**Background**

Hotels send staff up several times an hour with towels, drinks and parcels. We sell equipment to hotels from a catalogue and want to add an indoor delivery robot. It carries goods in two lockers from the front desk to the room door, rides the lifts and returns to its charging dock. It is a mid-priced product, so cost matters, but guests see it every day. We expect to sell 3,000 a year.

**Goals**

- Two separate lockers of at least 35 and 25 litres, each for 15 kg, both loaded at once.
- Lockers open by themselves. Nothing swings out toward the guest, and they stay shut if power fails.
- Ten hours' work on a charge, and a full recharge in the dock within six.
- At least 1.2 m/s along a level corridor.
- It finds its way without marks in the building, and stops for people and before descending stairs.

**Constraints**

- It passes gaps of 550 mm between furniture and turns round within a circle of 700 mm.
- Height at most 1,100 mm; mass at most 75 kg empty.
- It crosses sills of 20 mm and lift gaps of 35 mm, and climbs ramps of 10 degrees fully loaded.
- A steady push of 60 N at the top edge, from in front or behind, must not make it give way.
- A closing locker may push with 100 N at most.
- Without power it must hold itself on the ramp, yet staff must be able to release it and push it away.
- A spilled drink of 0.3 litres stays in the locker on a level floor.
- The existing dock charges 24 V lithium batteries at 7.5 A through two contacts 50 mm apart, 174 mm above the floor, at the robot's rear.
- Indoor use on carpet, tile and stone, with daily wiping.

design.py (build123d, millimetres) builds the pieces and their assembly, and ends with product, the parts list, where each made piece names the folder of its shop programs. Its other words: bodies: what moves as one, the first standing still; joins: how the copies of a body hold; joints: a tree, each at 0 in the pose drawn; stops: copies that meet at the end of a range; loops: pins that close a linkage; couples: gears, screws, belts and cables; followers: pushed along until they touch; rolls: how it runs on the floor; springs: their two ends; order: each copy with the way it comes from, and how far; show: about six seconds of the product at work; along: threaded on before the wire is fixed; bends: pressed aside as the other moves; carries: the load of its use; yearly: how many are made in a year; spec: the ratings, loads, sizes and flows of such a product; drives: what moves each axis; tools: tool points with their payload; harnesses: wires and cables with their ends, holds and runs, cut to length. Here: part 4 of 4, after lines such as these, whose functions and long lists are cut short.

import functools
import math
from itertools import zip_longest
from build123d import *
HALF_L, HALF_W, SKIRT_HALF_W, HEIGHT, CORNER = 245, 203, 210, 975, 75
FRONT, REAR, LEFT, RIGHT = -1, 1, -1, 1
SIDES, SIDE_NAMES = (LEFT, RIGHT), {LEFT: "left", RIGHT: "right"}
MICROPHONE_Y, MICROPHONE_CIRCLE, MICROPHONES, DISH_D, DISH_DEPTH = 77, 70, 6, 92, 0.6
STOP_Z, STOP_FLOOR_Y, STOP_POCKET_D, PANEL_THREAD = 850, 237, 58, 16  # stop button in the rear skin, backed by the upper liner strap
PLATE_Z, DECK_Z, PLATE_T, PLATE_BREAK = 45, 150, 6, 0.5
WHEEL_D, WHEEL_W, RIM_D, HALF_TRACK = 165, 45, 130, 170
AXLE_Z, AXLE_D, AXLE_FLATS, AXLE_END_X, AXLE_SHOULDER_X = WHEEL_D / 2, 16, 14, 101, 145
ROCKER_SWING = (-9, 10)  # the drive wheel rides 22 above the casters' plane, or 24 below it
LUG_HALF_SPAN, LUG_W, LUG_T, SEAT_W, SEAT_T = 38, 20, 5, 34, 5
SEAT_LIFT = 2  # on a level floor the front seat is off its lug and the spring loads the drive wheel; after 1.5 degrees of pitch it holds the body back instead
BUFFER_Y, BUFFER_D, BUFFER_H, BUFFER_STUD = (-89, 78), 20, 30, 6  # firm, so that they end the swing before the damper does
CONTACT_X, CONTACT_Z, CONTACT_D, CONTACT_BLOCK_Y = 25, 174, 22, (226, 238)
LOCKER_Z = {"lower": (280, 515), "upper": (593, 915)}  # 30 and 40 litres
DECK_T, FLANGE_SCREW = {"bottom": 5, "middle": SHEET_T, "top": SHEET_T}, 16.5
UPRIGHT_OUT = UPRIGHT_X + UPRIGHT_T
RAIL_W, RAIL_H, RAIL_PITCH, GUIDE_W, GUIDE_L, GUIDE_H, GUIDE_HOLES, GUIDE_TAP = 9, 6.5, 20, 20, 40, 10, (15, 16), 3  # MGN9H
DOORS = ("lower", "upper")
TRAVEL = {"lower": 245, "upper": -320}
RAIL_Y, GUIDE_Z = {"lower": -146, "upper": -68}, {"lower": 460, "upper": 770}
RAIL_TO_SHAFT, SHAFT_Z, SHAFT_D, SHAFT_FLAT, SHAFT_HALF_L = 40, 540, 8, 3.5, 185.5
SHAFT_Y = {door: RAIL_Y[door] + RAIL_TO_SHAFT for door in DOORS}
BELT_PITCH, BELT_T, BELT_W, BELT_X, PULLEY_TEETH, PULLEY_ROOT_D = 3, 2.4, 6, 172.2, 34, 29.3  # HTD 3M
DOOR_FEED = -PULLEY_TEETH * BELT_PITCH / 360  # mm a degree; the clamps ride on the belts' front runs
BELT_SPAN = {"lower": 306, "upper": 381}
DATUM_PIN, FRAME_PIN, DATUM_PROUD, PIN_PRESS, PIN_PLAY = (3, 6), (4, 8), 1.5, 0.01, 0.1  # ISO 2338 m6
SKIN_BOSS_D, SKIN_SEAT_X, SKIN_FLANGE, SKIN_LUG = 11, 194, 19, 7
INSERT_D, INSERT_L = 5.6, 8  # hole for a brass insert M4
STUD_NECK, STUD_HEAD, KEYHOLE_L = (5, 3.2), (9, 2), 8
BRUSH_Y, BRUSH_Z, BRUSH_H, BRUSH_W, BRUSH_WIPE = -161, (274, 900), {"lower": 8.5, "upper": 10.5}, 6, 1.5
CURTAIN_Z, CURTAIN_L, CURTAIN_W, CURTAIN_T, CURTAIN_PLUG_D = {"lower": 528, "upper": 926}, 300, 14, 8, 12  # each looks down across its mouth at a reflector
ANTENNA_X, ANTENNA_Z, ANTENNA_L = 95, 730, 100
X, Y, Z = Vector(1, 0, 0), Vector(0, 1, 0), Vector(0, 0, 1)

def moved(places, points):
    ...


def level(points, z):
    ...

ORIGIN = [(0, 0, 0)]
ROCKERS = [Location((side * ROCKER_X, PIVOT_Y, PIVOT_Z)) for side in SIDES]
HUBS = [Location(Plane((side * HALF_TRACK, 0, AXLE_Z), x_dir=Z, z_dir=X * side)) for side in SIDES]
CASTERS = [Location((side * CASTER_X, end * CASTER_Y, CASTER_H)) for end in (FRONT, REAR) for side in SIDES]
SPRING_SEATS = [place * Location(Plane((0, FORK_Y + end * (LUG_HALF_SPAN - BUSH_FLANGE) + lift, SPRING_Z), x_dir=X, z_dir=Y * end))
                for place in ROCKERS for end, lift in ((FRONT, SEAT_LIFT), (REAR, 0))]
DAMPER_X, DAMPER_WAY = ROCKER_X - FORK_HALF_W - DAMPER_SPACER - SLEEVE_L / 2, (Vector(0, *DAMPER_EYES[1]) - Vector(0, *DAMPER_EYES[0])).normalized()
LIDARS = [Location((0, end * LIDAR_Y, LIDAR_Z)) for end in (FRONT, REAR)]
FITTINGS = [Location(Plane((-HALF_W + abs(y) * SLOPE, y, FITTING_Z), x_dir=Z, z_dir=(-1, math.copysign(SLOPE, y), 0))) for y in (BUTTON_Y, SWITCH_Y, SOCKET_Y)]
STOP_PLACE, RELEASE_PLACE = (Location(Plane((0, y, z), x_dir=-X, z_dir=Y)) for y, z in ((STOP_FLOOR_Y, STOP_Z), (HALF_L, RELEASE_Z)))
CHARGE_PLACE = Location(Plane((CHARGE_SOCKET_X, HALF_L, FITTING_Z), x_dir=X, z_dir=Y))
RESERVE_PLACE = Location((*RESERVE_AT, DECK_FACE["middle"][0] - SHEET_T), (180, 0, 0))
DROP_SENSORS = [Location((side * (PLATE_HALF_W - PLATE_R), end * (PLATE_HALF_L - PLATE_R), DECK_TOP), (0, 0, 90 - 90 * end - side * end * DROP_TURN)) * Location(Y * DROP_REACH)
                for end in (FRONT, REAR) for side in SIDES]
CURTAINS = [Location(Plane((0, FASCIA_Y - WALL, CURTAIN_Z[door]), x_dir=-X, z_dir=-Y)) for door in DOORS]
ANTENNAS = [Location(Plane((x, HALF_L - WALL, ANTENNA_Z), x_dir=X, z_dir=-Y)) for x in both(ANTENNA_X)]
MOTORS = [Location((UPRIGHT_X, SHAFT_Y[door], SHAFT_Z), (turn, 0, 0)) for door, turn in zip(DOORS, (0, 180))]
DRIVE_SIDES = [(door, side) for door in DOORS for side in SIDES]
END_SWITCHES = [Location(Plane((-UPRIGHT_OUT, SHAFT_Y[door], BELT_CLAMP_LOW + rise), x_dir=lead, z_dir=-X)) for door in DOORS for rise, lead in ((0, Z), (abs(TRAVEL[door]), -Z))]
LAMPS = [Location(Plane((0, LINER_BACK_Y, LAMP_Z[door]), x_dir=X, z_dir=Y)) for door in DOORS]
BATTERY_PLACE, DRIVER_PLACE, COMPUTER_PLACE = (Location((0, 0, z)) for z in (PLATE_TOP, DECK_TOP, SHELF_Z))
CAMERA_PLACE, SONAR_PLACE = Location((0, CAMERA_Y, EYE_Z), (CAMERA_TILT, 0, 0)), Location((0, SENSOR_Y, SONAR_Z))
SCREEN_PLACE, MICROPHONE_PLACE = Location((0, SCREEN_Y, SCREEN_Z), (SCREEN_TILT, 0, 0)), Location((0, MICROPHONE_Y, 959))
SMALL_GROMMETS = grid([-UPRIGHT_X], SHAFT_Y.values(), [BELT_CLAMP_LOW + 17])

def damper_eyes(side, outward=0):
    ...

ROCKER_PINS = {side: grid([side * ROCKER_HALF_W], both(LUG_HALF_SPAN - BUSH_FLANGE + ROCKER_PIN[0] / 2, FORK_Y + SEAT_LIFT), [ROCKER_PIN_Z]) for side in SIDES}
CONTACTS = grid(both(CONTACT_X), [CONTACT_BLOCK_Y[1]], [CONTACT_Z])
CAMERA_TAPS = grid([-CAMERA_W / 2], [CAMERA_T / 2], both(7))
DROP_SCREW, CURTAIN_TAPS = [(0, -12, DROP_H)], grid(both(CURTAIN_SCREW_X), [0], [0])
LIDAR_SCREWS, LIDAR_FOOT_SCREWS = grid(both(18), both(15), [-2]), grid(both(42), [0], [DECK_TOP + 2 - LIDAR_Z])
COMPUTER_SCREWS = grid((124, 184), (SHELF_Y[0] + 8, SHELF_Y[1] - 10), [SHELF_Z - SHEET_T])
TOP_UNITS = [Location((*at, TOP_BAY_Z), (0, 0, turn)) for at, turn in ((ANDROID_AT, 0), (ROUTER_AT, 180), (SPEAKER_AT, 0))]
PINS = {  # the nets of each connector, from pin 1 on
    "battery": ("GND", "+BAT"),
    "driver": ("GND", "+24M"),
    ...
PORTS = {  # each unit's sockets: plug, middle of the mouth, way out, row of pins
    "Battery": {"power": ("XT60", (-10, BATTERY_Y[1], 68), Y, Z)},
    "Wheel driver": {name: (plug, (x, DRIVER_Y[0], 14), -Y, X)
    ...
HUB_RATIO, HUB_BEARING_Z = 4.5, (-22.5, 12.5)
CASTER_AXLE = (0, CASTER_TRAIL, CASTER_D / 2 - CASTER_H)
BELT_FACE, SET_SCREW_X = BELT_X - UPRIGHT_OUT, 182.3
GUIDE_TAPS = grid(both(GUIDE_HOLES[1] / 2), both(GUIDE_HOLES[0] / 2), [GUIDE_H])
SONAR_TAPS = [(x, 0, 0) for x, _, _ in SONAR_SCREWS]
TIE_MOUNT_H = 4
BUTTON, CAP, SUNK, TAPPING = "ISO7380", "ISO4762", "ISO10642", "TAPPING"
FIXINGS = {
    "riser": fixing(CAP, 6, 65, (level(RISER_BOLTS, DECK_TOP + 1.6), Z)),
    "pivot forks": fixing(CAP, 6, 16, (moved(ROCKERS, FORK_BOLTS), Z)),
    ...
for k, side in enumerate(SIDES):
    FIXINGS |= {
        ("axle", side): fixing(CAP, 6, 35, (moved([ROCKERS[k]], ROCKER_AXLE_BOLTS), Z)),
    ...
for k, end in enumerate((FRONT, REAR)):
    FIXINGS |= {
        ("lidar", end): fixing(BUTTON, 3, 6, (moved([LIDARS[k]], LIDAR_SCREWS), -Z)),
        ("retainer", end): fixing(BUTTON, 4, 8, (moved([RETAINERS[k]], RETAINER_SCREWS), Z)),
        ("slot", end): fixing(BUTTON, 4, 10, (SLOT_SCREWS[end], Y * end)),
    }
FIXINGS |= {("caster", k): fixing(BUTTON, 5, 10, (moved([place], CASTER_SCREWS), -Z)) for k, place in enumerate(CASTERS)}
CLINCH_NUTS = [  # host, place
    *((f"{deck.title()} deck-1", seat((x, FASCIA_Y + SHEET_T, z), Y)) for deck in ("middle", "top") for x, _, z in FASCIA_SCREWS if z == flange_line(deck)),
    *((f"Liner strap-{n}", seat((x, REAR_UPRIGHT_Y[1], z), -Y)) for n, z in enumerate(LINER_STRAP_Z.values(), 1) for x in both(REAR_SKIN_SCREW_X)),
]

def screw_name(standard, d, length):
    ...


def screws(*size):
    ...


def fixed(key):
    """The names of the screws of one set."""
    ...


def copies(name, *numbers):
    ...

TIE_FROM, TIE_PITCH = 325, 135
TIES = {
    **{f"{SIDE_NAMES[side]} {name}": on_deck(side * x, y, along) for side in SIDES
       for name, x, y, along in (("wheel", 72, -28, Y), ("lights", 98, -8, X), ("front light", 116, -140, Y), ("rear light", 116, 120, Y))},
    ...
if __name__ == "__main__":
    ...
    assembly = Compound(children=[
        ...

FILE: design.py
        *screws(BUTTON, 4, 8),  # Button screw M4x8
        *screws(BUTTON, 4, 10),  # Button screw M4x10
        *screws(BUTTON, 4, 12),  # Button screw M4x12
        *screws(BUTTON, 4, 16),  # Button screw M4x16
        *screws(BUTTON, 4, 30),  # Button screw M4x30
        *screws(BUTTON, 5, 10),  # Button screw M5x10
        *screws(BUTTON, 5, 12),  # Button screw M5x12
        *screws(BUTTON, 6, 16),  # Button screw M6x16
        *screws(BUTTON, 6, 20),  # Button screw M6x20
        *screws(BUTTON, 6, 25),  # Button screw M6x25
        *screws(BUTTON, 8, 20),  # Button screw M8x20
        *screws(CAP, 3, 8),  # Cap screw M3x8
        *screws(CAP, 4, 8),  # Cap screw M4x8
        *screws(CAP, 4, 40),  # Cap screw M4x40
        *screws(CAP, 6, 12),  # Cap screw M6x12
        *screws(CAP, 6, 16),  # Cap screw M6x16
        *screws(CAP, 6, 35),  # Cap screw M6x35
        *screws(CAP, 6, 65),  # Cap screw M6x65
        *screws(TAPPING, 2.9, 9.5),  # Tapping screw 2.9x9.5
        *screws(TAPPING, 2.9, 13),  # Tapping screw 2.9x13
        *screws(TAPPING, 3.5, 9.5),  # Tapping screw 3.5x9.5
        *screws("ISO4026", 3, 4),  # Set screw M3x4
        *screws("LOW", 4, 8),  # Seam screw M4x8
        *screws("SHOULDER", 4, 5),  # Shoulder screw M4x5
        *screws(SUNK, 4, 16),  # Countersunk screw M4x16
    ])


# ---------------------------------------------------------------- pieces
def made(material, finish, *names):
    return {name: {"folder": name.lower().replace(" ", "_"), "material": material, "finish": finish} for name in names}


def unit(name, material, finish, grams, *threads):
    return {"bought": name, "material": material, "finish": finish, "grams": grams} | ({"threads": sum(threads, [])} if threads else {})


def thread(points, way, d, length, male=False, pitch=None):
    pitch = pitch or {3: 0.5, 4: 0.7, 5: 0.8, 6: 1}[d]
    return [{"male": male, "d": d, "pitch": pitch, "from": list(point), "to": list(Vector(point) + way * length)} for point in points]


STEEL, SHEET_STEEL, ALUMINIUM, WHITE, BLACK = "mild steel S235", "steel DC01", "aluminium 6061-T6", "#f3f0e9 plastic", "black plastic"
HUB_MOTOR = "hub motor 6.5 inch 24 V 200 W, planetary gearbox 4.5:1, 15 N m, spring-applied brake, Hall sensors and 1024-line encoder"
CASTER = "swivel castor 75 mm, ball race, 50 kg"
DAMPER = "hydraulic damper 15 mm, stroke 32, eyes 8, 6 N s/mm, relieved at 100 N in and 400 N out"
GUIDE = "miniature linear guide MGN9H"
WORM_MOTOR = "self-locking worm gear motor 24 V 15 W 50:1, 60 rpm, 0.65 N m, hollow D shaft 8, Hall encoder"
BEARING = "flanged ball bearing F688ZZ 8x16x5"
IDLER = "idler pulley HTD 3M 34 teeth with ball bearing and eccentric hub"
PANEL = thread(ORIGIN, -Z, PANEL_THREAD, 9, male=True, pitch=1)

PIECES = {
    **made("ABS", WHITE, "Front shell", "Rear shell", "Upper door", "Lower door", "Left skin", "Right skin", "Rear skin", "Top cover"),
    **made("ABS", "light grey plastic", "Fascia", "Lower liner", "Upper liner"),
    **made("PC", "#cfe2ff plastic", "Left diffuser", "Right diffuser"),
    **made("acrylic", "#7d3b44 plastic", "Camera window"),
    **made("foam", "black rubber", "Screen gasket", "Microphone gasket", "Battery pad", "Baffle", "Lower seal", "Upper seal"),
    **made("rubber EPDM", "black rubber", "Liner runner", "End buffer"),
    **made(STEEL, "black paint", "Chassis deck", "Base plate", "Bottom deck"),
    **made(STEEL, "zinc steel", "Rocker", "Pivot fork", "Caster plate", "Spring bracket", "Spring seat", "Wheel guard"),
    **made(SHEET_STEEL, "zinc steel", "Battery box", "Battery retainer", "Sensor bracket", "Lidar bracket", "Left seam strap", "Right seam strap", "Computer shelf", "Liner strap"),
    **made(SHEET_STEEL, "black paint", "Front slot guard", "Rear slot guard"),
    **made(SHEET_STEEL, "#f3f0e9 paint", "Battery hatch"),
    **made("free-cutting steel 11SMnPb30", "zinc steel", "Base post", "Tower post", "Seam standoff"),
    **made("stainless steel 303", "stainless steel", "Pivot pin", "Spring rod", "Cross shaft"),
    **made("spring steel", "blackened steel", "Rocker spring"),
    **made(ALUMINIUM, "aluminium", "Pivot block", "Axle saddle", "Axle cap", "Caster riser", "Jamb bar", "End stop"),
    **made(ALUMINIUM, "black anodised aluminium", "Left front upright", "Right front upright"),
    **made("aluminium 6063-T6", "black anodised aluminium", "Left rear upright", "Right rear upright", "Lower carrier", "Upper carrier"),
    **made("aluminium 5052-H32", "aluminium", "Middle deck", "Top deck"),
    **made("zinc", "zinc", "Belt clamp"),
    **made("acetal (POM)", BLACK, "Contact block"),
    **made("brass C360", "nickel", "Charging contact"),
    **made("FR4", "green", "Power board", "Motion board", "Door board", "Light board"),
    "Hub stator": unit(HUB_MOTOR, "steel", "steel", 1000),
    "Hub brake": unit(HUB_MOTOR, "steel", "blackened steel", 200),
    "Hub rotor": unit(HUB_MOTOR, "steel", "blackened steel", 350),
    "Hub shell": unit(HUB_MOTOR, "aluminium", "aluminium", 850),
    "Hub bearing": unit(HUB_MOTOR, "steel", "steel", 40),
    "Tyre": unit(HUB_MOTOR, "rubber", "black rubber", 420),
    "Caster top": unit(CASTER, "steel", "zinc steel", 95),
    "Caster fork": unit(CASTER, "steel", "zinc steel", 150),
    "Caster wheel": unit(CASTER, "rubber", "dark grey rubber", 130),
    "Pivot bush": unit("flanged plain bush 12x14x12", "acetal (POM)", "dark grey plastic", 1),
    "Rocker buffer": unit(f"rubber buffer {BUFFER_D}x{BUFFER_H}, 70 Shore A, stud M{BUFFER_STUD}", "rubber", "black rubber", 17, thread(ORIGIN, -Z, BUFFER_STUD, PLATE_T, male=True)),
    "Rocker pin": unit("self-clinching pin 5x10, knurled flush head, hardened", "steel", "zinc steel", 2.2),
    "Damper body": unit(DAMPER, "steel", "black paint", 60),
    "Damper rod": unit(DAMPER, "steel", "chrome", 22),
    "Damper sleeve": unit("steel spacer sleeve 6.1x8x9", "steel", "steel", 1.5),
    "Damper spacer": unit("steel spacer 6.4x14x6", "steel", "zinc steel", 5.7),
    "Lower rail": unit(GUIDE, "steel", "steel", 133),
    "Upper rail": unit(GUIDE, "steel", "steel", 162),
    "Guide block": unit(GUIDE, "steel", "steel", 26, thread(GUIDE_TAPS, -Z, 3, GUIDE_TAP)),
    "Door motor": unit(WORM_MOTOR, "zinc", "zinc", 330),
    "Door motor output": unit(WORM_MOTOR, "steel", "brass", 50),
    "Bearing outer ring": unit(BEARING, "steel", "steel", 3),
    "Bearing inner ring": unit(BEARING, "steel", "steel", 1.5),
    "Drive pulley": unit("timing pulley HTD 3M 34 teeth, bore 8", "aluminium", "aluminium", 17, thread([(-SHAFT_D / 2, 0, SET_SCREW_X - UPRIGHT_OUT)], -X, 3, 4)),
    "Idler pulley": unit(IDLER, "aluminium", "aluminium", 12),
    "Idler hub": unit(IDLER, "steel", "steel", 9),
    "Lower belt": unit("timing belt HTD 714-3M-6", "rubber", "black rubber", 11),
    "Upper belt": unit("timing belt HTD 864-3M-6", "rubber", "black rubber", 13),
    "End switch": unit("inductive proximity sensor 12 V NPN, top sensing, 5 mm on all metals", "plastic", "#e08a1e plastic", 5),
    "Drop sensor": unit("optical drop sensor 12 V NPN, narrow beam, set to 200 mm", "plastic", BLACK, 6),
    "Light curtain": unit("polarised retro-reflective sensor bar 300 mm, 15 coaxial beams, range 0 to 0.6 m, 12 V NPN, on while all beams return",
                          "aluminium", "black anodised aluminium", 45, thread(CURTAIN_TAPS, Z, 3, CURTAIN_T - 1)),
    "Reflector": unit("microprism reflector tape 300 x 6, self-adhesive", "plastic", "light grey plastic", 1),
    "Battery": unit("lithium battery pack 24 V 30 Ah with BMS protection, thermistor and 25 A fuse", "plastic", "#24508f plastic", 4600),
    "Reserve battery": unit("primary lithium battery pack 24 V 1.5 Ah, ten years' shelf life, with PTC protection and 1 A fuse", "plastic", BLACK, 160),
    "Wheel driver": unit("dual hub motor servo driver 24 V 2 x 15 A, CAN, enable and forward-inhibit inputs", "aluminium", "black anodised aluminium", 420),
    "Navigation computer": unit("fanless navigation computer 12 V 15 W", "aluminium", "dark grey paint", 520, thread(level(COMPUTER_SCREWS, 0), Z, 3, 7)),
    "Lidar": unit("lidar 25 m 5 V 2 W", "plastic", BLACK, 120, thread(level(LIDAR_SCREWS, 0), Z, 3, 6)),
    "Depth camera": unit("infrared depth camera USB 5 V 2 W, 0.15 to 4 m, 87 x 58 degrees", "aluminium", "dark grey paint", 60, thread(CAMERA_TAPS, X, 3, 7)),
    "Sonar": unit("ultrasonic range sensor 3.3 V", "plastic", BLACK, 18, thread(SONAR_TAPS, -Y, 3, 7)),
    "Screen computer": unit("Android computer with audio amplifier 12 V 6 W", "aluminium", "dark grey paint", 190),
    "Router": unit("4G and Wi-Fi router 5 V 4 W", "aluminium", "dark grey paint", 110),
    "Antenna": unit("self-adhesive 4G and Wi-Fi blade antenna with SMA lead", "plastic", BLACK, 12),
    "Speaker": unit("loudspeaker 4 ohm 3 W, boxed", "plastic", BLACK, 40),
    "Microphone array": unit("ring of six microphones behind splash-proof membranes, USB, 5 V 0.5 W", "plastic", BLACK, 30),
    **{name: unit(f"nylon brush strip {BRUSH_H[door]} high, self-adhesive", "PA6", BLACK, 15) | {"flexible": True} for name, door in (("Brush strip", "upper"), ("Inner brush strip", "lower"))},
    "Touchscreen": unit("touchscreen display 10.1 inch, USB-C, 5 V 4 W", "glass", "#4aa3ea plastic", 420),
    "Locker lamp": unit("LED lamp 12 V 1 W, self-adhesive", "plastic", "white plastic", 10),
    "Safety edge": unit("pressure-sensitive safety edge 24 V 1 A, normally closed, self-adhesive", "rubber", "black rubber", 55),
    "Sill edge": unit("pressure-sensitive safety edge 5.5 x 12, 24 V 1 A, normally closed, switches at 5 N, self-adhesive", "rubber", WHITE, 25),
    **{name: unit("push button 16 mm 24 V 2 A", "steel", "dark grey paint", 14, PANEL) for name in ("Start button", "Release button")},
    "Main switch": unit("latching switch 16 mm, square, 24 V 5 A", "plastic", "dark grey plastic", 10, PANEL),
    "Service socket": unit("USB-C panel socket 16 mm", "plastic", "grey plastic", 9, PANEL),
    "Charge socket": unit("DC panel socket 16 mm, barrel 5.5 x 2.5, 30 V 5 A", "plastic", "grey plastic", 9, PANEL),
    "Stop button": unit("emergency stop button 16 mm 24 V 2 A, 40 mm head, latching, normally closed", "plastic", "#c0281e plastic", 16, PANEL),
    "Panel nut": unit("panel nut M16x1, 19 across flats", "brass", "nickel", 3, thread(ORIGIN, Z, PANEL_THREAD, 3, pitch=1)),
    "Threaded insert": unit("knurled brass insert M4x8 for plastics", "brass", "brass", 0.9, thread(ORIGIN, Z, 4, INSERT_L)),
    "Cover stud": unit("shoulder screw M4, shoulder 5 x 3.2, head 9 x 2", "steel", "zinc steel", 2, thread(ORIGIN, -Z, 4, 6, male=True)),
    "Board spacer": unit("nylon spacer 3.2x6x5", "PA6", "white plastic", 0.1),
    "Light spacer": unit("nylon spacer 3.2x6x18", "PA6", "white plastic", 0.4),
    "Grommet": unit("rubber grommet 28x6", "rubber", "black rubber", 2),
    "Small grommet": unit("rubber grommet 18x6", "rubber", "black rubber", 1.2),
    "Tie mount": unit("self-adhesive cable tie mount 13x13", "PA6", "white plastic", 0.4),
    "Clinch nut": {"bought": "CLINCH M4"},
    "Contact nut": {"bought": "ISO4035 M5"},
    "Washer M6": {"bought": "ISO7089 M6"},
    "Washer M4": {"bought": "ISO7089 M4", "finish": "blackened steel"},
    "Washer M3": {"bought": "ISO7089 M3"},
    "Pivot clip": {"bought": "DIN6799 9"},
    **{name: {"bought": f"ISO2338 {d}x{length}"} for name, (d, length) in (("Frame dowel", FRAME_PIN), ("Rail dowel", DATUM_PIN))},
    **{screw_name(standard, d, length): {"bought": f"{standard} {'' if standard == TAPPING else 'M'}{d}x{length}"} for (standard, d, length), _ in FIXINGS.values()},
    "Seam screw M4x8": unit("ultra-low head socket screw M4x8, head 8 x 0.9", "steel", "zinc steel", 1.1, thread(ORIGIN, -Z, 4, 8, male=True)),
    "Shoulder screw M4x5": unit("low head shoulder screw M4x5, shoulder 5 x 4, head 12 x 1", "steel", "blackened steel", 1.9, thread(ORIGIN, -Z, 4, 5, male=True)),
}

# ---------------------------------------------------------------- bodies and joints
CASTER_NAMES = [f"{end} {SIDE_NAMES[side]} caster" for end in ("front", "rear") for side in SIDES]
BODIES, JOINTS, COUPLES, STOPS, SPRINGS, DRIVES, FOLLOWERS, LOOPS = {"chassis": ["Chassis deck-1"]}, [], [], [], [], [], [], []
JOINS = [
    *([f"Pivot bush-{k + 1}", f"Pivot block-{k // 2 + 1}", "press"] for k in range(4)),
    *([f"Pivot bush-{n + 4}", f"Spring seat-{n}", "press"] for n in (1, 2, 3, 4)),
    *([f"Rocker pin-{k + 1}", f"Rocker-{k // 4 + 1}", "press"] for k in range(8)),
    *([f"Seam standoff-{n}", f"Wheel guard-{n}", "press"] for n in (1, 2)),
    *([f"Clinch nut-{n}", host, "press"] for n, (host, _) in enumerate(CLINCH_NUTS, 1)),
    *([f"Bearing outer ring-{n}", "Left front upright-1" if n % 2 else "Right front upright-1", "press"] for n in (1, 2, 3, 4)),
    *([f"{name} dowel-{k + 1}", f"{('Left', 'Right')[k // 2 % 2]} front upright-1", "press"] for name, count in (("Frame", 4), ("Rail", 8)) for k in range(count)),
    *([f"Threaded insert-{n}", "Rear shell-1" if n < 5 else "Top cover-1", "press"] for n in range(1, 9)),
    *([f"{hand} diffuser-{n}", shell, "glue"] for hand in ("Left", "Right") for n, shell in ((1, "Front shell-1"), (2, "Rear shell-1"))),
    *([f"Liner runner-{n}", "Lower liner-1" if n < 3 else "Upper liner-1", "glue"] for n in (1, 2, 3, 4)),
    *([f"End buffer-{n}", f"End stop-{n}", "glue"] for n in range(1, 9)),
    *([f"Tie mount-{n}", host, "glue"] for n, (host, *_) in enumerate(TIES.values(), 1)),
    ["Locker lamp-1", "Lower liner-1", "glue"], ["Locker lamp-2", "Upper liner-1", "glue"],
    ["Camera window-1", "Front shell-1", "glue"], ["Safety edge-1", "Front shell-1", "glue"], ["Sill edge-1", "Front shell-1", "glue"],
    ["Reflector-1", "Front shell-1", "glue"], ["Reflector-2", "Fascia-1", "glue"],
    *([f"{name}-{n}", f"{hand} skin-1", "glue"] for name in ("Brush strip", "Jamb bar") for n, hand in ((1, "Left"), (2, "Right"))),
    ["Inner brush strip-1", "Left front upright-1", "glue"], ["Inner brush strip-2", "Right front upright-1", "glue"],
    ["Lower seal-1", "Fascia-1", "glue"], ["Upper seal-1", "Fascia-1", "glue"],
    ["Antenna-1", "Rear skin-1", "glue"], ["Antenna-2", "Rear skin-1", "glue"],
    ["Baffle-1", "Left front upright-1", "glue"], ["Baffle-2", "Right front upright-1", "glue"],
    ["Battery pad-1", "Battery box-1", "glue"], ["Screen gasket-1", "Touchscreen-1", "glue"],
    *([f"Microphone gasket-{n + 1}", "Microphone array-1", "glue"] for n in range(MICROPHONES)),
]


def joint(name, on, members, at, axis, kind="hinge", **more):
    BODIES[name] = members
    JOINTS.append({"name": name, "type": kind, "on": on, "moves": name, "at": list(at), "axis": list(axis), **more})


def batch(name, size, n):
    """The nth set of so many copies."""
    return copies(name, *range(size * (n - 1) + 1, size * n + 1))


for n, side in enumerate(SIDES, 1):
    rocker, wheel, rotor = (f"{SIDE_NAMES[side]} {part}" for part in ("rocker", "wheel", "rotor"))
    carried = [f"{name}-{n}" for name in ("Rocker", "Pivot block", "Axle saddle", "Axle cap", "Hub stator", "Hub brake")] + [f"Caster plate-{n + 2}", f"Caster top-{n + 2}"]
    carried += batch("Pivot bush", 2, n) + batch("Rocker pin", 4, n) + batch("Damper spacer", 3, n)[1:] + copies("Damper sleeve", 2 * n) + batch("Washer M6", 2, n + 2)
    carried += [name for key in ("pivot block", "axle", "caster plate", "damper body") for name in fixed((key, side))] + fixed(("caster", n + 1))
    joint(rocker, "chassis", carried, ROCKERS[n - 1].position, X, range=list(ROCKER_SWING))
    # the hub bearings' inner rings stand still on the axle; each bearing is one piece on the wheel
    joint(wheel, rocker, [f"Hub shell-{n}", f"Tyre-{n}", *copies("Hub bearing", 2 * n - 1, 2 * n)], HUBS[n - 1].position, X)
    joint(rotor, rocker, [f"Hub rotor-{n}"], HUBS[n - 1].position, X)
    COUPLES.append({"follows": rotor, "drive": wheel, "ratio": -HUB_RATIO, "between": [f"Hub rotor-{n}", f"Hub shell-{n}"], "unit": True})
    DRIVES.append({"joint": wheel, "by": [f"Hub stator-{n}", f"Hub rotor-{n}"], "rated": 10, "peak": 15, "speed": 1044, "brake": True})  # 1.5 m/s
    STOPS += [{"joint": rocker, "at": swing, "between": [f"Rocker-{n}", name]} for name, swing in zip(batch("Rocker buffer", 2, n), ROCKER_SWING)]
    spring_ends = []
    for k, (name, end, home) in enumerate((("front", FRONT, -SEAT_LIFT), ("rear", REAR, 0))):
        slide, number, place = f"{SIDE_NAMES[side]} {name} spring seat", 2 * n - 1 + k, SPRING_SEATS[2 * n - 2 + k]
        pin = Vector(ROCKER_PINS[LEFT][k])
        pushed = round((pin.rotate(Axis.X, ROCKER_SWING[k]) - pin).Y + SEAT_LIFT + home - 0.1 * end, 1)
        joint(slide, "chassis", [f"Spring seat-{number}", f"Pivot bush-{number + 4}"], place.position, Y, "slide", range=sorted((home, pushed)))
        STOPS.append({"joint": slide, "at": home, "between": [f"Pivot bush-{number + 4}", f"Spring bracket-{n}"]})
        FOLLOWERS.append({"joint": slide, "between": [f"Spring seat-{number}", batch("Rocker pin", 4, n)[k]], "toward": end})
        spring_ends.append([slide, list(place.position - Y * end * SEAT_T)])
    SPRINGS.append({"copy": f"Rocker spring-{n}", "from": spring_ends[0], "to": spring_ends[1]})
    damper, stroke, (fork_eye, rocker_eye) = f"{SIDE_NAMES[side]} damper", f"{SIDE_NAMES[side]} damper stroke", damper_eyes(side)
    joint(damper, "chassis", [f"Damper rod-{n}"], fork_eye, X)
    joint(stroke, damper, [f"Damper body-{n}"], (Vector(fork_eye) + Vector(rocker_eye)) / 2, DAMPER_WAY, "slide")
    LOOPS.append({"between": [stroke, rocker], "at": list(rocker_eye), "axis": list(X)})

for n, (name, place, on) in enumerate(zip(CASTER_NAMES, CASTERS, ("chassis", "chassis", "left rocker", "right rocker")), 1):
    joint(f"{name} swivel", on, [f"Caster fork-{n}"], (place * Location((0, 0, -8))).position, Z)
    joint(f"{name} wheel", f"{name} swivel", [f"Caster wheel-{n}"], (place * Location(CASTER_AXLE)).position, X)

for n, door in enumerate(DOORS, 1):
    title, slide, shaft, pair = door.title(), f"{door} door", f"{door} shaft", (2 * n - 1, 2 * n)
    carried = [f"{title} door-1", *copies(f"{title} carrier", 1, 2), *batch("Guide block", 4, n), *batch("Washer M3", 16, n), *copies("Belt clamp", *pair)]
    carried += [name for key in ("guide", "belt clamp", "door") for side in SIDES for name in fixed((key, door, side))]
    ends = sorted((0, TRAVEL[door]))
    joint(slide, "chassis", carried, (UPRIGHT_OUT + RAIL_H, RAIL_Y[door], GUIDE_Z[door]), Z, "slide", range=ends)
    turning = [f"Cross shaft-{n}", f"Door motor output-{n}", *(f"{name}-{k}" for name in ("Drive pulley", "Bearing inner ring", "Set screw M3x4") for k in pair)]
    joint(shaft, "chassis", turning, (0, SHAFT_Y[door], SHAFT_Z), X, range=sorted((0, TRAVEL[door] / DOOR_FEED)))
    COUPLES.append({"follows": slide, "drive": shaft, "ratio": DOOR_FEED, "between": [f"Belt clamp-{2 * n}", f"Drive pulley-{2 * n}"], "belt": f"{title} belt-2"})
    # the bridge's current limit sets the peak; there is no brake but the worm, which locks itself
    DRIVES.append({"joint": shaft, "by": [f"Door motor-{n}", f"Door motor output-{n}"], "rated": 0.65, "peak": 0.8, "speed": 360, "brake": True})
    for hand, (side, k) in enumerate(zip(SIDES, pair), 1):
        idler = f"{door} {SIDE_NAMES[side]} idler"
        joint(idler, "chassis", [f"Idler pulley-{k}"], (side * (BELT_X + BELT_W / 2), SHAFT_Y[door], SHAFT_Z + BELT_SPAN[door]), X)
        COUPLES.append({"follows": idler, "drive": shaft, "between": [f"Idler pulley-{k}", f"Drive pulley-{k}"], "belt": f"{title} belt-{hand}"})
    STOPS += [{"joint": slide, "at": end, "between": [f"{name}-{4 * n - 1 + k}" for name in ("Guide block", "End buffer")]} for k, end in enumerate(ends)]


# ---------------------------------------------------------------- order of assembly
def put(names, way=None, travel=60, **more):
    names = [names] if isinstance(names, str) else names
    return {"put": names, **({"from": list(way), "travel": travel} if way else {}), **more}


def drive_in(key, clear=2):
    (_, _, length), places = FIXINGS[key]
    return put(fixed(key), [round(v, 4) for v in places[0].z_axis.direction], length + clear)


def aside(name, steps, way, travel):
    return [{"group": name, "steps": steps}, put(f"@{name}", way, travel)]


def clinched(host):
    nuts = {f"Clinch nut-{n}": place.z_axis.direction for n, (other, place) in enumerate(CLINCH_NUTS, 1) if other == host}
    return [put(host), *(put(name, [round(v) for v in way], 10) for name, way in nuts.items())]


def retainer_steps(n, end):
    return [put(f"Battery retainer-{n}", Y * end), drive_in(("retainer", end))]


def caster_steps(n):
    return [put([f"Caster {part}-{n}" for part in ("top", "fork", "wheel")], -Z), drive_in(("caster", n - 1))]


def spring_steps(n):
    """The spring is squeezed between its seats on the bench, and the rod keeps it captive."""
    front, rear = ([put(f"Spring seat-{k}"), put(f"Pivot bush-{k + 4}", Y * end)] for k, end in ((2 * n - 1, FRONT), (2 * n, REAR)))
    stack = [*front, put(f"Rocker spring-{n}", Y), *aside(f"rear seat {n}", rear, Y, 30)]
    steps = [put(f"Spring bracket-{n}"), *aside(f"spring {n}", stack, -Z, 40), put(f"Spring rod-{n}", -Y, 100), put(f"Pivot clip-{n + 2}", -Z, 25)]
    return aside(f"spring unit {n}", steps, -Z, 130)


def damper_steps(n, side):
    inward, spacers = -X * side, batch("Damper spacer", 3, n)
    return [put(spacers[::2], inward, 20), put(spacers[1], inward, 20), put(batch("Damper sleeve", 2, n), inward, 20), put([f"Damper rod-{n}", f"Damper body-{n}"], inward, 20),
            drive_in(("damper rod", side)), drive_in(("damper body", side))]


def rocker_steps(n, side):
    hub = [f"Hub stator-{n}", f"Hub brake-{n}", f"Hub rotor-{n}", f"Hub shell-{n}", f"Tyre-{n}", *copies("Hub bearing", 2 * n - 1, 2 * n)]
    steps = [put(f"Rocker-{n}"), put(batch("Rocker pin", 2, 2 * n - 1), -X, 15), put(batch("Rocker pin", 2, 2 * n), X, 15),
             *aside(f"pivot {n}", [put(f"Pivot block-{n}"), put(f"Pivot bush-{2 * n - 1}", -X), put(f"Pivot bush-{2 * n}", X)], -Z, 60), drive_in(("pivot block", side)),
             put(f"Axle saddle-{n}", -Z), put(hub, -Z, 160), put(f"Axle cap-{n}", -Z, 100), drive_in(("axle", side)),
             put(f"Caster plate-{n + 2}", -Z), put(batch("Washer M6", 2, n + 2), Z), drive_in(("caster plate", side)), *caster_steps(n + 2)]
    return [*aside(f"{SIDE_NAMES[side]} rocker", steps, -Z, 140), put(f"Pivot pin-{n}", -X * side), put(f"Pivot clip-{n}", -Y, 18), *damper_steps(n, side)]


def drive_steps(door, side):
    k, hand, out = DRIVE_SIDES.index((door, side)) + 1, SIDES.index(side) + 1, X * side
    return [put(batch("Rail dowel", 2, k), out, 10), put([f"{door.title()} rail-{hand}", *batch("Guide block", 2, k)], out), drive_in(("rail", door, side)),
            *(step for n in (2 * k - 1, 2 * k) for step in aside(f"end stop {n}", [put(f"End stop-{n}"), put(f"End buffer-{n}", Z if n % 2 else -Z, 10)], out, 30)), drive_in(("end stop", door, side)),
            put(f"Drive pulley-{k}", out), put([f"Idler pulley-{k}", f"Idler hub-{k}"], out), put(f"{door.title()} belt-{hand}", in_place="wound"), drive_in(("idler", door, side))]


def door_steps(door):
    title = door.title()
    steps = aside(f"{door} door", [put(f"{title} door-1"), put(copies(f"{title} carrier", 1, 2), Y), *(drive_in(("door", door, side)) for side in SIDES)], -Y, 220)
    for side in SIDES:
        k = DRIVE_SIDES.index((door, side)) + 1
        steps += [put(batch("Washer M3", 8, k), X * side, 10), drive_in(("guide", door, side)), put(f"Belt clamp-{k}", X * side), drive_in(("belt clamp", door, side))]
    return steps


def hooked(name, steps, *path):
    return [{"group": name, "steps": steps}, put(f"@{name}", path=[list(move) for move in path])]


def skin_steps(n, side):
    hand = SIDE_NAMES[side]
    steps = [put(f"{hand.title()} skin-1"), put(f"Jamb bar-{n}", -X * side), put(f"Brush strip-{n}", -X * side)]
    return [*hooked(f"{hand} skin", steps, Z * (SKIN_LUG + 1), X * side * 60), drive_in(("skin", side))]


def tie_steps(*hosts):
    return [put(f"Tie mount-{n}", up, 12) for n, (host, _, up, _) in enumerate(TIES.values(), 1) if host in hosts]


def fitting_steps(name, n, place):
    way = place.z_axis.direction
    return [put(f"{name}-1", way), put(f"Panel nut-{n}", -way, 30)]


ORDER = [
    put("Chassis deck-1"), put(copies("Grommet", 1, 2, 3), Z, 20),
    put(copies("Tower post", 1, 2, 3, 4), Z), drive_in("tower posts, foot"),
    *aside("contacts", [put("Contact block-1"), put(copies("Charging contact", 1, 2), Y), put(copies("Contact nut", 1, 2), -Y), put(copies("Contact nut", 3, 4), -Y)], Z, 60),
    drive_in("contact block"), put(copies("Drop sensor", 1, 2, 3, 4), Z), drive_in("drop sensors"), put(batch("Rocker buffer", 4, 1), -Z),
    put(copies("Pivot fork", 1, 2), -Z), *spring_steps(1), *spring_steps(2), drive_in("pivot forks"),
    put(copies("Caster riser", 1, 2), -Z), put(copies("Caster plate", 1, 2), -Z), put(copies("Washer M6", 1, 2, 3, 4), Z), drive_in("riser"), *caster_steps(1), *caster_steps(2),
    *rocker_steps(1, LEFT), *rocker_steps(2, RIGHT),
    *(step for n, side in enumerate(SIDES, 1) for step in aside(f"wheel guard {n}", [put(f"Wheel guard-{n}"), put(f"Seam standoff-{n}", X * side, 10)], X * side, 70)), drive_in("wheel guards"),
    *aside("base plate", [
        put("Base plate-1"), put(copies("Base post", 1, 2, 3, 4), Z), drive_in("base posts, foot"), *retainer_steps(1, FRONT),
        put("Sensor bracket-1", Z), drive_in("sensor bracket"), put(["Depth camera-1", "Sonar-1"], -Y), drive_in("camera"), drive_in("sonar"),
        *aside("battery box", [put("Battery box-1"), put("Battery pad-1", -Z, 100)], Z, 120), drive_in("battery box"), *tie_steps("Base plate-1")], -Z, 230),
    drive_in("base posts, head"), put("Battery-1", Y, 330), *retainer_steps(2, REAR),
    *(step for n, end in enumerate((FRONT, REAR), 1) for step in aside(f"lidar {n}", [put(f"Lidar bracket-{n}"), put(f"Lidar-{n}", Z), drive_in(("lidar", end))], Z, 120)),
    put(["Left seam strap-1", "Right seam strap-1"], Z),
    *aside("computer", [put("Computer shelf-1"), put("Navigation computer-1", Z), drive_in("computer")], Z, 120), put("Wheel driver-1", Z), drive_in("deck units"),
    put(copies("Board spacer", *range(1, 9)) + copies("Light spacer", *range(1, 9)), Z), put(["Power board-1", "Motion board-1", *copies("Light board", 1, 2, 3, 4)], Z),
    *tie_steps("Chassis deck-1", "Left seam strap-1"), drive_in("light boards"), drive_in("base boards", 20),
    *aside("tower", [
        put("Bottom deck-1"), put(["Left front upright-1", "Left rear upright-1"], -X),
        *aside("middle deck", clinched("Middle deck-1"), X, 60), *aside("top deck", clinched("Top deck-1"), X, 60),
        put(copies("Frame dowel", 1, 2), -X, 10), *(drive_in((deck, LEFT)) for deck in DECK_T),
        put(["Right front upright-1", "Right rear upright-1"], X), put(copies("Frame dowel", 3, 4), X, 10), *(drive_in((deck, RIGHT)) for deck in DECK_T),
        put([*copies("Small grommet", 1, 2), "Baffle-1", "Inner brush strip-1"], -X, 20), put(["Baffle-2", "Inner brush strip-2"], X, 20),
        *(put([f"Bearing outer ring-{k}", f"Bearing inner ring-{k}"], X * side) for k, (_, side) in enumerate(DRIVE_SIDES, 1)),
        *(put([f"Door motor-{n}", f"Door motor output-{n}"], -X) for n in (1, 2)), put(copies("Cross shaft", 1, 2), -X, 380), drive_in("motors"),
        *(step for door, side in DRIVE_SIDES for step in drive_steps(door, side)), drive_in("pulleys"),
        put(copies("End switch", 1, 2, 3, 4), -X), drive_in("end switches"),
        put(["Screen computer-1", "Speaker-1", "Router-1"], Z), drive_in("top units"),
        *tie_steps("Left front upright-1", "Right front upright-1", "Left rear upright-1", "Bottom deck-1", "Middle deck-1", "Top deck-1"),
        put("Reserve battery-1", -Z), drive_in("reserve battery", 25), put(copies("Board spacer", 9, 10, 11, 12), -Z), put("Door board-1", -Z), drive_in("door board", 15)], Z, 100),
    drive_in("tower posts, head"),
    *aside("fascia", [put("Fascia-1"), put(["Lower seal-1", "Upper seal-1"], Y), put([*copies("Light curtain", 1, 2), "Reflector-2"], -Y), drive_in("curtains")], -Y, 60), drive_in("fascia"),
    *door_steps("lower"), *door_steps("upper"),
    *aside("front shell", [put("Front shell-1"), put(["Left diffuser-1", "Right diffuser-1"], -Y, 80), put("Camera window-1", Y), put("Safety edge-1", -Z), put(["Sill edge-1", "Reflector-1"], Z),
                           *fitting_steps("Start button", 1, FITTINGS[0]), *fitting_steps("Main switch", 2, FITTINGS[1])], -Y, 260),
    *aside("rear shell", [put("Rear shell-1"), put(["Left diffuser-2", "Right diffuser-2"], Y, 80), put(batch("Threaded insert", 4, 1), Y, 15),
                          *fitting_steps("Service socket", 3, FITTINGS[2]), *fitting_steps("Charge socket", 6, CHARGE_PLACE)], Y, 260),
    put(["Front slot guard-1", "Rear slot guard-1"], X, 320), drive_in(("slot", FRONT), 120), drive_in(("slot", REAR), 210),
    put(copies("Washer M4", 1, 2), Y), drive_in("pillars"), drive_in("skirt"), drive_in(("seam", LEFT)), drive_in(("seam", RIGHT)),
    *(step for n, door in enumerate(DOORS, 1) for step in aside(f"{door} liner", [
        put(f"{door.title()} liner-1"), put(copies("Liner runner", 2 * n - 1, 2 * n), -Z), put(f"Locker lamp-{n}", Y), *tie_steps(f"{door.title()} liner-1")], Y, 470)),
    *(step for n in (1, 2) for step in aside(f"liner strap {n}", clinched(f"Liner strap-{n}"), Y, 60)), drive_in("liner straps"), drive_in("liners"),
    *skin_steps(1, LEFT), *skin_steps(2, RIGHT),
    *hooked("top", [put("Touchscreen-1"), put("Screen gasket-1", Z), put("Top cover-1", Z, 80), drive_in("screen"),
                    put(batch("Threaded insert", 4, 2), -Z, 15), put(copies("Cover stud", 1, 2), -Z, 15),
                    *aside("microphones", [put("Microphone array-1"), put(batch("Microphone gasket", MICROPHONES, 1), Z)], -Z, 80), drive_in("microphones")], Y * KEYHOLE_L, Z * 80),
    drive_in("top cover"),
    *aside("rear skin", [put("Rear skin-1"), put(copies("Antenna", 1, 2), -Y), *tie_steps("Rear skin-1"),
                         *fitting_steps("Stop button", 4, STOP_PLACE), *fitting_steps("Release button", 5, RELEASE_PLACE)], Y, 100),
    drive_in("rear skin"), put("Battery hatch-1", Y), drive_in("hatch"),
]


# ---------------------------------------------------------------- wiring
def board_end(name, ref, n=1, **more):
    return {"board": f"{name} board-{n}", "ref": ref, **more}


def unit_end(copy, place, by, at, out, row, **more):
    turn = Location((0, 0, 0), place.orientation)
    at, out, row = ([round(value, 3) for value in point] for point in moved([place], [at]) + moved([turn], [out, row]))
    return {"on": copy, "by": by, "at": at, "out": out, "row": row, **more}


def port(name, socket, place, n=1, **more):
    return unit_end(f"{name}-{n}", place, *PORTS[name][socket], **more)


def computer(socket):
    return port("Navigation computer", socket, COMPUTER_PLACE)


def wires(nets, size, amps=0.1, to="b", first=1, first_there=1):
    """One wire a net from end a, pin after pin."""
    signal = ("white", "yellow", "green", "blue", "orange", "grey", "violet", "brown", "pink", "white-blue", "white-green", "white-orange")
    return [[net, f"a.{first + k}", f"{to}.{first_there + k}", f"{size} {'red' if net[0] == '+' else 'black' if net == 'GND' else signal[first_there + k - 1]}", amps] for k, net in enumerate(nets)]


def harness(name, after, bundle_d, ends, runs, conductors):
    """The ties that the runs name hold a bundle of the given diameter on their mounts."""
    named = [stop for run in runs for stop in (run["via"] if isinstance(run, dict) else run) if isinstance(stop, str)]
    holds = {stop: {"tie": f"Tie mount-{n}", "at": list(Vector(at) + up * (TIE_MOUNT_H + bundle_d / 2 + 0.2)), "along": list(along)}
             for n, (stop, (_, at, up, along)) in enumerate(TIES.items(), 1) if stop in named}
    return {"name": name, "after": fixed(after)[-1], "ends": ends, "holds": holds, "runs": runs, "cables" if isinstance(conductors[0], dict) else "wires": conductors}


def lead(name, after, bundle_d, a, way, b, conductors, cover=None):
    run = ["a", *way, "b"]
    return harness(name, after, bundle_d, {"a": a, "b": b}, [{"via": run, "cover": cover} if cover else run], conductors)


def patch(name, after, a, way, b, kind="USB cable", d=3.2, amps=0.5):
    return lead(name, after, d, a, way, b, [{"kind": kind, "d": d, "from": "a", "to": "b", "amps": amps}])


def wheel_lead(n, side):
    hand = SIDE_NAMES[side]
    tie = f"{hand} wheel"
    ends = {"a": unit_end(f"Hub stator-{n}", HUBS[n - 1], "lead", (0, 0, AXLE_END_X - HALF_TRACK), -Z, Y, pitch=0.8),
            "b": port("Wheel driver", hand, DRIVER_PLACE, amps=13, keyed="by length: it reaches only its own side"),
            "brake": board_end("Power", f"J{8 + n}", keyed="both sides are wired alike")}
    runs = [{"via": ["a", 235, [side * 80, -8, 82], [side * 72, -45, 80], [side * 78, -80, 110], [side * 78, -84, 155], [side * 75, -68, 180], tie], "cover": "braid"},
            {"via": [tie, 95, [side * 68, 15, 168], "b"], "cover": "braid"}, [tie, 92, [side * 68, -14, 184], [side * 58, -34, 194], "brake"]]
    return harness(f"{hand.title()} wheel", BASE, 7.9, ends, runs,
                   wires(("U", "V", "W"), "AWG16 silicone", 8.5) + wires(("+5V", "0V", "HALL_A", "HALL_B", "HALL_C", "A", "B"), "AWG26 silicone", first=4, first_there=4)
                   + wires(PINS["brake"], "AWG24 silicone", 0.2, "brake", 11))

def corner_loom(n, side):
    """The corner lights and drop sensors of one side."""
    hand = SIDE_NAMES[side]
    fork, front, rear = (f"{hand} {name}" for name in ("lights", "front light", "rear light"))
    ends = {"a": board_end("Motion", f"J{4 + n}", keyed="by length: it reaches only its own side")}
    runs, conductors = [["a", 85, [side * 66, -4, 196], fork], [fork, 148, [side * 114, -20, 166], [side * 116, -80, 168], front], [fork, 140, [side * 111, 10, 166], rear]], []
    for k, (name, tie, end, tail) in enumerate((("front", front, FRONT, 85), ("rear", rear, REAR, 100))):
        ends |= {name: board_end("Light", "J1", n + 2 * k), f"{name} drop": port("Drop sensor", "data", DROP_SENSORS[n + 2 * k - 1], n + 2 * k)}
        runs += [[tie, tail, [side * 121, end * 180, 190], name], [tie, tail, [side * 132, end * 168, 164], f"{name} drop"]]
        conductors += wires(PINS["light"], "AWG24", to=name, first=1 + 2 * k) + wires(PINS[f"{hand} drops"][3 * k:3 * k + 3], "AWG26", 0.02, f"{name} drop", 5 + 3 * k)
    return harness(f"{hand.title()} corners", BASE, 4.6, ends, runs, conductors)


def end_switches(n, door, way, to_top):
    """Its plug passes the grommet in the upright."""
    ends = {name: unit_end(f"End switch-{k}", END_SWITCHES[k - 1], "lead", (5, 0, 5), X, Y, pitch=1) for k, name in enumerate(("down", "up"), 2 * n - 1)}
    slot, y, z, pins = f"{door} slot", SHAFT_Y[door], SMALL_GROMMETS[0][2], PINS[f"{door} switches"]
    runs = [["a", *way, slot], [slot, 42, [-167, y + 2, z - 2], "down"], [slot, 67, [-167, y - 2, z], [-175, y - 2, z + 14], f"{door} switch 1", 116, f"{door} switch 2", to_top, "up"]]
    return harness(f"{door.title()} switches", TOWER, 3, {"a": board_end("Door", f"J{7 + n}", keyed=HOUSINGS[door]), **ends}, runs,
                   wires(pins[:3], "AWG26", 0.02, "down") + wires(pins[3:], "AWG26", 0.02, "up", 4))


def antenna_lead(n, side, way):
    hand = SIDE_NAMES[side]
    blade = unit_end(f"Antenna-{n}", ANTENNAS[n - 1], "lead", (0, ANTENNA_L / 2, 2.5), Y, X)
    return patch(f"{hand.title()} antenna", "top cover", port("Router", hand, TOP_UNITS[1], keyed="both antennas are alike"), way, blade, "coax", 1.8, 0.1)


def charging_lead():
    """Its rings go on the studs before the lock nuts, while the contact block is still on the bench."""
    later = {"after": fixed(BASE)[-1]}
    rings = {pole: unit_end(f"Contact nut-{n}", Location(), "ring M5", (x, CONTACT_BLOCK_Y[0] - 2.5, z), -X, -Y) for n, (pole, (x, _, z)) in enumerate(zip(("plus", "minus"), CONTACTS), 1)}
    runs = [["a", 160, [-60, -25, 206], [-66, 20, 186], "charge side", 115, "charge rear"], ["charge rear", 70, [-56, 205, 174], "plus"],
            ["charge rear", 110, [-50, 202, 168], [-20, 208, 170], "minus"]]
    loom = harness("Charging", BASE, 5.8, {"a": board_end("Power", "J3", **later), **rings}, runs, wires(["+DOCK"], "AWG16", 7.5, "plus") + wires(["GND"], "AWG16", 7.5, "minus", 2))
    return loom | {"after": "Contact nut-2", "holds": {name: hold | later for name, hold in loom["holds"].items()}}


# Rails
#   +24V  battery, 25 A fuse in the pack, 20 A on the power board; charged at 7.5 A, in 5 hours, through the rear contacts, a 10 A fuse and an ideal diode
#         or, where it stands, at 2.5 A through the charge socket, a 4 A fuse and a diode
#   +24M  behind the main relay (30 A), which closes once the bus is precharged: wheel driver, 2 x 8.5 A; the motors' peak of 13 A passes high-current Mini-Fit contacts
#   +24S  behind the main switch, 3.5 A fuse: the two 12 V converters and the next two rails
#   +24K  behind the enable relay: precharge, the wheel driver's enable input, the safety edge and, as +BRAKE, both brake coils, 2 x 0.2 A
#   +24D  door board: both bridges, one at a time, each limited to 0.8 A, so that a door pushes with 62 N at most
#   +12C  power board, 5 A: navigation computer (lidars and camera on its USB), stop loop and, as +12V behind a 1 A fuse, motion board, corner lights and drop sensors
#   +12C  door board, 3 A: as +12V behind a 1 A fuse, logic, lamps and sensors; as +12T behind a 2 A fuse, the screen computer (screen, router and microphones on its USB)
# Drivers and inputs
#   hub motors, their Hall sensors and encoders: wheel driver, leads "Left wheel" and "Right wheel"; commanded over "Wheel bus", enabled over "Wheel enable"
#   brakes: power board J9 and J10, in the wheels' leads; while it is held, the release button feeds them from +24S or, through "Reserve", from the
#     reserve battery (24 V, 3.5 hours), so that the robot can be pushed with its pack flat or out, a fuse blown or the main switch off
#   door motors and encoders: door board J6 and J7, leads "Lower motor" and "Upper motor"; end switches: J8 and J9; lamps: J4
#   light curtains: door board J5; a hand or cargo in a mouth holds both doors, and a rise in a motor's current reverses its door
#   sill edge: door board J10, lead "Sill edge", in series with the lower curtain's output; the upper door creeps at 25 mm/s over its last 60
#   depth camera: navigation computer, lead "Camera"; the robot runs no faster than it can stop on the floor that the camera has seen,
#     and at 0.3 m/s backward and beside a drop, from which the drop sensors stop it
#   sonar, drop sensors and corner lights: motion board; start button: motion board, through "Panel" and "Link"
#   safety edge: opens the driver's forward input, which brakes at once and leaves reverse free
#   stop loop: 12 V, 0.5 A fuse, "Trunk", "Stop button", both relays' coils; opening it cuts the wheels twice over and applies the brakes;
#     a moving door backs off, and +24D drops after 0.8 s; the computers stay on, and find a welded contact by +24M or the forward input
HOUSINGS = {"lower": "white housing", "upper": "red housing"}
BASE, TOWER, JOINED, LINED = "base boards", "door board", "tower posts, head", "liners"
TIE_RUN = TIE_PITCH + 1
HARNESSES = [
    # plugged last, through the hatch
    lead("Battery", BASE, 9, port("Battery", "power", BATTERY_PLACE, keyed="pin contacts; the other end has sockets", after=fixed("rear skin")[-1]),
         [100, [-36, 224, 128], "battery rear", 70, "battery middle", 129, "battery front", 265, [-50, -92, 130], [-15, -122, 132], [-3, -124, 160], [-10, -119, 200], [-26, -106, 214]],
         board_end("Power", "J1", keyed="socket contacts"), wires(PINS["battery"], "AWG12 silicone", 19)),
    lead("Wheel supply", BASE, 9, board_end("Power", "J2", keyed="pin contacts; the other end has sockets"),
         [120, [-36, -14, 210], [-26, 25, 182]], port("Wheel driver", "power", DRIVER_PLACE, keyed="socket contacts"), wires(PINS["driver"], "AWG12 silicone", 17)),
    charging_lead(),
    *(plan(n, side) for plan in (wheel_lead, corner_loom) for n, side in enumerate(SIDES, 1)),
    lead("Link", BASE, 6.5, board_end("Power", "J8", keyed="wired straight: it fits either way"), [50, [31, -24, 192]], board_end("Motion", "J1"), wires(PINS["link"], "AWG22", 0.4)),
    lead("Wheel bus", BASE, 3, board_end("Motion", "J2", keyed="wired straight: it fits either way"), [60, [10, 36, 185]], port("Wheel driver", "can", DRIVER_PLACE),
         wires(PINS["can"], "AWG24"), "twisted"),
    lead("Wheel enable", BASE, 3, board_end("Power", "J11", keyed="wired straight: it fits either way"), [150, [20, -25, 202], [-4, 30, 186]],
         port("Wheel driver", "enable", DRIVER_PLACE, keyed="red housing"), wires(PINS["enable"], "AWG24", 0.02)),
    lead("Computer supply", BASE, 3.5, board_end("Power", "J5"), [70, [55, -92, 201]], computer("power"), wires(PINS["computer"], "AWG20", 1.8)),
    lead("Serial", BASE, 2, board_end("Motion", "J3", keyed="a crossover: it fits either way"), [115, [55, 0, 200], [85, -28, 202]], computer("serial"),
         [["TX>RX", "a.1", "b.2", "AWG26 white"], ["RX>TX", "a.2", "b.1", "AWG26 yellow"], ["GND", "a.3", "b.3", "AWG26 black"]], "twisted"),
    lead("Sonar", BASE, 2.4, board_end("Motion", "J4"), [160, [-20, -15, 188], [-62, -60, 192], "sonar", 135, [-54, -205, 190]], port("Sonar", "data", SONAR_PLACE), wires(PINS["sonar"], "AWG26")),
    lead("Safety edge", BASE, 2.8, board_end("Power", "J7"), [190, [16, -114, 184], [7, -130, 150], [0, -135, 75], "edge", 130, [-45, -190, 100]], port("Safety edge", "loop", Location()),
         wires(PINS["edge"], "AWG24", 0.02)),
    harness("Panel", BASE, 3.4, {"a": board_end("Power", "J4"), "switch": port("Main switch", "contact", FITTINGS[1]), "button": port("Start button", "contact", FITTINGS[0])},
            [["a", 150, [-10, -72, 198], [-65, -50, 198], "panel"], ["panel", 140, [-150, -60, 205], "switch"], ["panel", 140, [-150, -38, 198], [-180, -26, 214], "button"]],
            wires(PINS["panel"][:2], "AWG22", 2.3, "switch") + wires(PINS["panel"][2:], "AWG26", 0.01, "button", 3)),
    patch("Front lidar", BASE, port("Lidar", "data", LIDARS[0]), [66, "front lidar", 100, [66, -105, 195]], computer("front lidar")),
    patch("Rear lidar", BASE, port("Lidar", "data", LIDARS[1], 2), [140, [85, 160, 180], "rear lidar", 145, [72, 30, 185], [68, -5, 215]], computer("rear lidar")),
    patch("Camera", BASE, port("Depth camera", "data", CAMERA_PLACE), [110, [62, -205, 174], "camera", 135, [52, -105, 205], [60, -75, 222]], computer("camera")),
    patch("Service", JOINED, port("Service socket", "data", FITTINGS[2]), [215, [-186, 15, 238], [-155, -22, 228], [-125, -40, 235], "service", 165], computer("service")),
    patch("Network", JOINED, computer("network"),
          [115, [179, 24, 255], "right 1", TIE_RUN, "right 2", TIE_RUN, "right 3", TIE_RUN, "right 4", TIE_RUN, "right 5", 150, [182, 48, 905], [160, 62, 932], [134, 88, 934]],
          port("Router", "network", TOP_UNITS[1]), "Cat6", 4, 0.1),
    lead("Trunk", JOINED, 5.9, board_end("Power", "J6", keyed="wired straight: it fits either way"),
         [185, [-30, -30, 226], [-90, -10, 232], "trunk base", 125, [-178, 14, 246], "left 1", TIE_RUN, "left 2", 165, [-174, 52, 530], "trunk top", 95, [-72, 70, 543]],
         board_end("Door", "J1"), wires(PINS["trunk"], "AWG22", 1.5), "twisted"),
    lead("Lower motor", TOWER, 4.1, board_end("Door", "J6", keyed=HOUSINGS["lower"]), [90, [70, 45, 553], "motor rear", 142, "motor front", 90, [106, -186, 548]],
         port("Door motor", "power", MOTORS[0]), wires(PINS["lower motor"], "AWG24", 0.7)),
    lead("Upper motor", TOWER, 4.1, board_end("Door", "J7", keyed=HOUSINGS["upper"]), [100, [75, 80, 542]], port("Door motor", "power", MOTORS[1], 2), wires(PINS["upper motor"], "AWG24", 0.7)),
    end_switches(1, "lower", [125, [-45, 20, 556], "switches", 105, [-105, -95, 575]], 71), end_switches(2, "upper", [150, [-75, 35, 556], [-115, -15, 573]], 146),
    harness("Curtains", "fascia", 3, {"a": board_end("Door", "J5", keyed="blue housing"),
                                      **{door: port("Light curtain", "data", CURTAINS[n - 1], n, keyed=HOUSINGS[door]) for n, door in enumerate(DOORS, 1)}},
            [["a", 80, [0, 25, 556], "curtains rear", 122, "curtains front", 95, "lower"],
             ["a", 190, [-15, 75, 546], [-80, 120, 552], "curtain rise", 120, [-166, 120, 552], [-176, 136, 575], "curtain 1", TIE_RUN, "curtain 2", TIE_RUN, "curtain 3",
              185, [-178, 125, 915], [-160, 105, 940], [-145, 60, 940], "curtain side", 122, "curtain corner", 110, "curtain front", 120, "upper"]],
            wires(PINS["curtains"][:3], "AWG26", 0.05, "lower") + wires(PINS["curtains"][3:], "AWG26", 0.05, "upper", 4)),
    lead("Sill edge", TOWER, 2.8, board_end("Door", "J10"), [175, [-10, 58, 540], [-80, 52, 548], "sill top", 170, [-176, 40, 520], "sill 3", 126, "sill 2", 115, "sill 1", 115, [-184, -112, 290]],
         port("Sill edge", "loop", Location()), wires(PINS["sill"], "AWG24", 0.01)),
    lead("Reserve", TOWER, 2.8, board_end("Door", "J11", keyed="wired straight: it fits either way"), [60], port("Reserve battery", "power", RESERVE_PLACE), wires(PINS["reserve"], "AWG24", 0.4)),
    lead("Charge socket", JOINED, 3.5, board_end("Power", "J12", keyed="red housing"), [150, [44, -60, 245], "cable front", 141, "cable rear", 130, [18, 205, 255]],
         port("Charge socket", "power", CHARGE_PLACE), wires(PINS["cable"], "AWG22", 2.5)),
    lead("Top supply", TOWER, 3.5, board_end("Door", "J2"),
         [85, [-75, 100, 545], "top supply", 242, [-165, 92, 551], [-180, 60, 605], "left 4", TIE_RUN, "left 5", 190, [-178, 65, 920], [-150, 88, 934]],
         port("Screen computer", "power", TOP_UNITS[0]), wires(PINS["top"], "AWG20", 1.2), "twisted"),
    patch("Screen", TOWER, port("Screen computer", "screen", TOP_UNITS[0]), [165, [-55, 22, 934], [-100, 5, 938], [-80, -18, 948]], port("Touchscreen", "data", SCREEN_PLACE), amps=0.8),
    patch("Router", TOWER, port("Screen computer", "router", TOP_UNITS[0]), [55, [104, 86, 934]], port("Router", "data", TOP_UNITS[1]), amps=0.8),
    lead("Sound", TOWER, 2.4, port("Screen computer", "sound", TOP_UNITS[0]), [55], port("Speaker", "sound", TOP_UNITS[2]), wires(("SPEAKER+", "SPEAKER-"), "AWG26", 0.8), "twisted"),
    lead("Voice", TOWER, 2.4, port("Screen computer", "voice", TOP_UNITS[0], keyed="wired straight: it fits either way"), [120, [-60, 160, 940], [-45, 172, 950], [-8, 150, 955]],
         port("Microphone array", "data", MICROPHONE_PLACE), wires(("+5V", "D-", "D+", "GND"), "AWG26"), "twisted"),
    harness("Lamps", LINED, 3.4, {"a": board_end("Door", "J4"), **{door: port("Locker lamp", "power", LAMPS[n - 1], n) for n, door in enumerate(DOORS, 1)}},
            [["a", 85, [-36, 135, 555], "lamps"], ["lamps", 128, [-40, 208, 545], [-38, 207, 495], "lower"],
             ["lamps", 122, [-38, 212, 585], "upper lamp 1", 122, "upper lamp 2", 120, [-40, 204.5, 850], "upper"]],
            wires(PINS["lamps"][:2], "AWG24", to="lower") + wires(PINS["lamps"][2:], "AWG24", to="upper", first=3)),
    harness("Stop button", LINED, 3.4, {"a": board_end("Door", "J3"), "b": port("Stop button", "contact", STOP_PLACE), "release": port("Release button", "contact", RELEASE_PLACE)},
            [["a", 85, [41, 135, 555], "stop", 119, [40, 212, 585], "stop lead 1"], ["stop lead 1", 122, "stop lead 2", 135, [52, 220, 812], [58, 233, 834], [40, 222, 850], "b"],
             ["stop lead 1", 150, [50, 222, 720], [40, 228, 762], "release"]],
            wires(PINS["stop"][:2], "AWG24") + wires(PINS["stop"][2:], "AWG24", 0.4, "release", 3)),
    antenna_lead(1, LEFT, [175, [88, 226, 910], [20, 232, 898], "antenna", 155, [-88, 237, 875]]), antenna_lead(2, RIGHT, [200, [118, 230, 910], [85, 234, 865]]),
]

product = {
    "name": "Hotel delivery robot",
    "yearly": 3000,
    "pieces": PIECES,
    "bodies": BODIES,
    "joins": JOINS,
    "joints": JOINTS,
    "couples": COUPLES,
    "stops": STOPS,
    "springs": SPRINGS,
    "followers": FOLLOWERS,
    "loops": LOOPS,
    "bends": [[f"{brush}-{n}", f"{door} carrier-{n}"] for door, brush in (("Upper", "Brush strip"), ("Lower", "Inner brush strip")) for n in (1, 2)],
    "drives": DRIVES,
    "rolls": {"along": [0, -1, 0], "wheels": [["left wheel", "Tyre-1"], ["right wheel", "Tyre-2"], *([f"{name} wheel", f"Caster wheel-{n}"] for n, name in enumerate(CASTER_NAMES, 1))]},
    # 15 kg in either locker; frame and drives bear both at once
    "tools": [{"on": f"{door.title()} liner-1", "at": [0, 0, LOCKER_Z[door][0]], "payload_kg": 15} for door in DOORS],
    "carries": [{"on": [f"{door.title()} liner-1"], "newtons": 150} for door in DOORS],
    "harnesses": HARNESSES,
    "order": ORDER,
    "show": [{"move": {"roll": 500}, "seconds": 1.6}, {"light": True, "seconds": 0.3},
             {"move": {"upper shaft": TRAVEL["upper"] / DOOR_FEED}, "seconds": 1.3}, {"move": {"upper shaft": 0}, "seconds": 1},
             {"move": {"lower shaft": TRAVEL["lower"] / DOOR_FEED}, "seconds": 1.1}, {"move": {"lower shaft": 0}, "seconds": 0.9},
             {"move": {"roll": 0}, "seconds": 1.3}],
    # the size is over the shells; the safety edge and the stop button stand proud of them
    "spec": {"size": [2 * SKIRT_HALF_W, 2 * HALF_L, HEIGHT], "grams": 63000, "volts": 24, "watts": 60, "run_hours": 10},
}
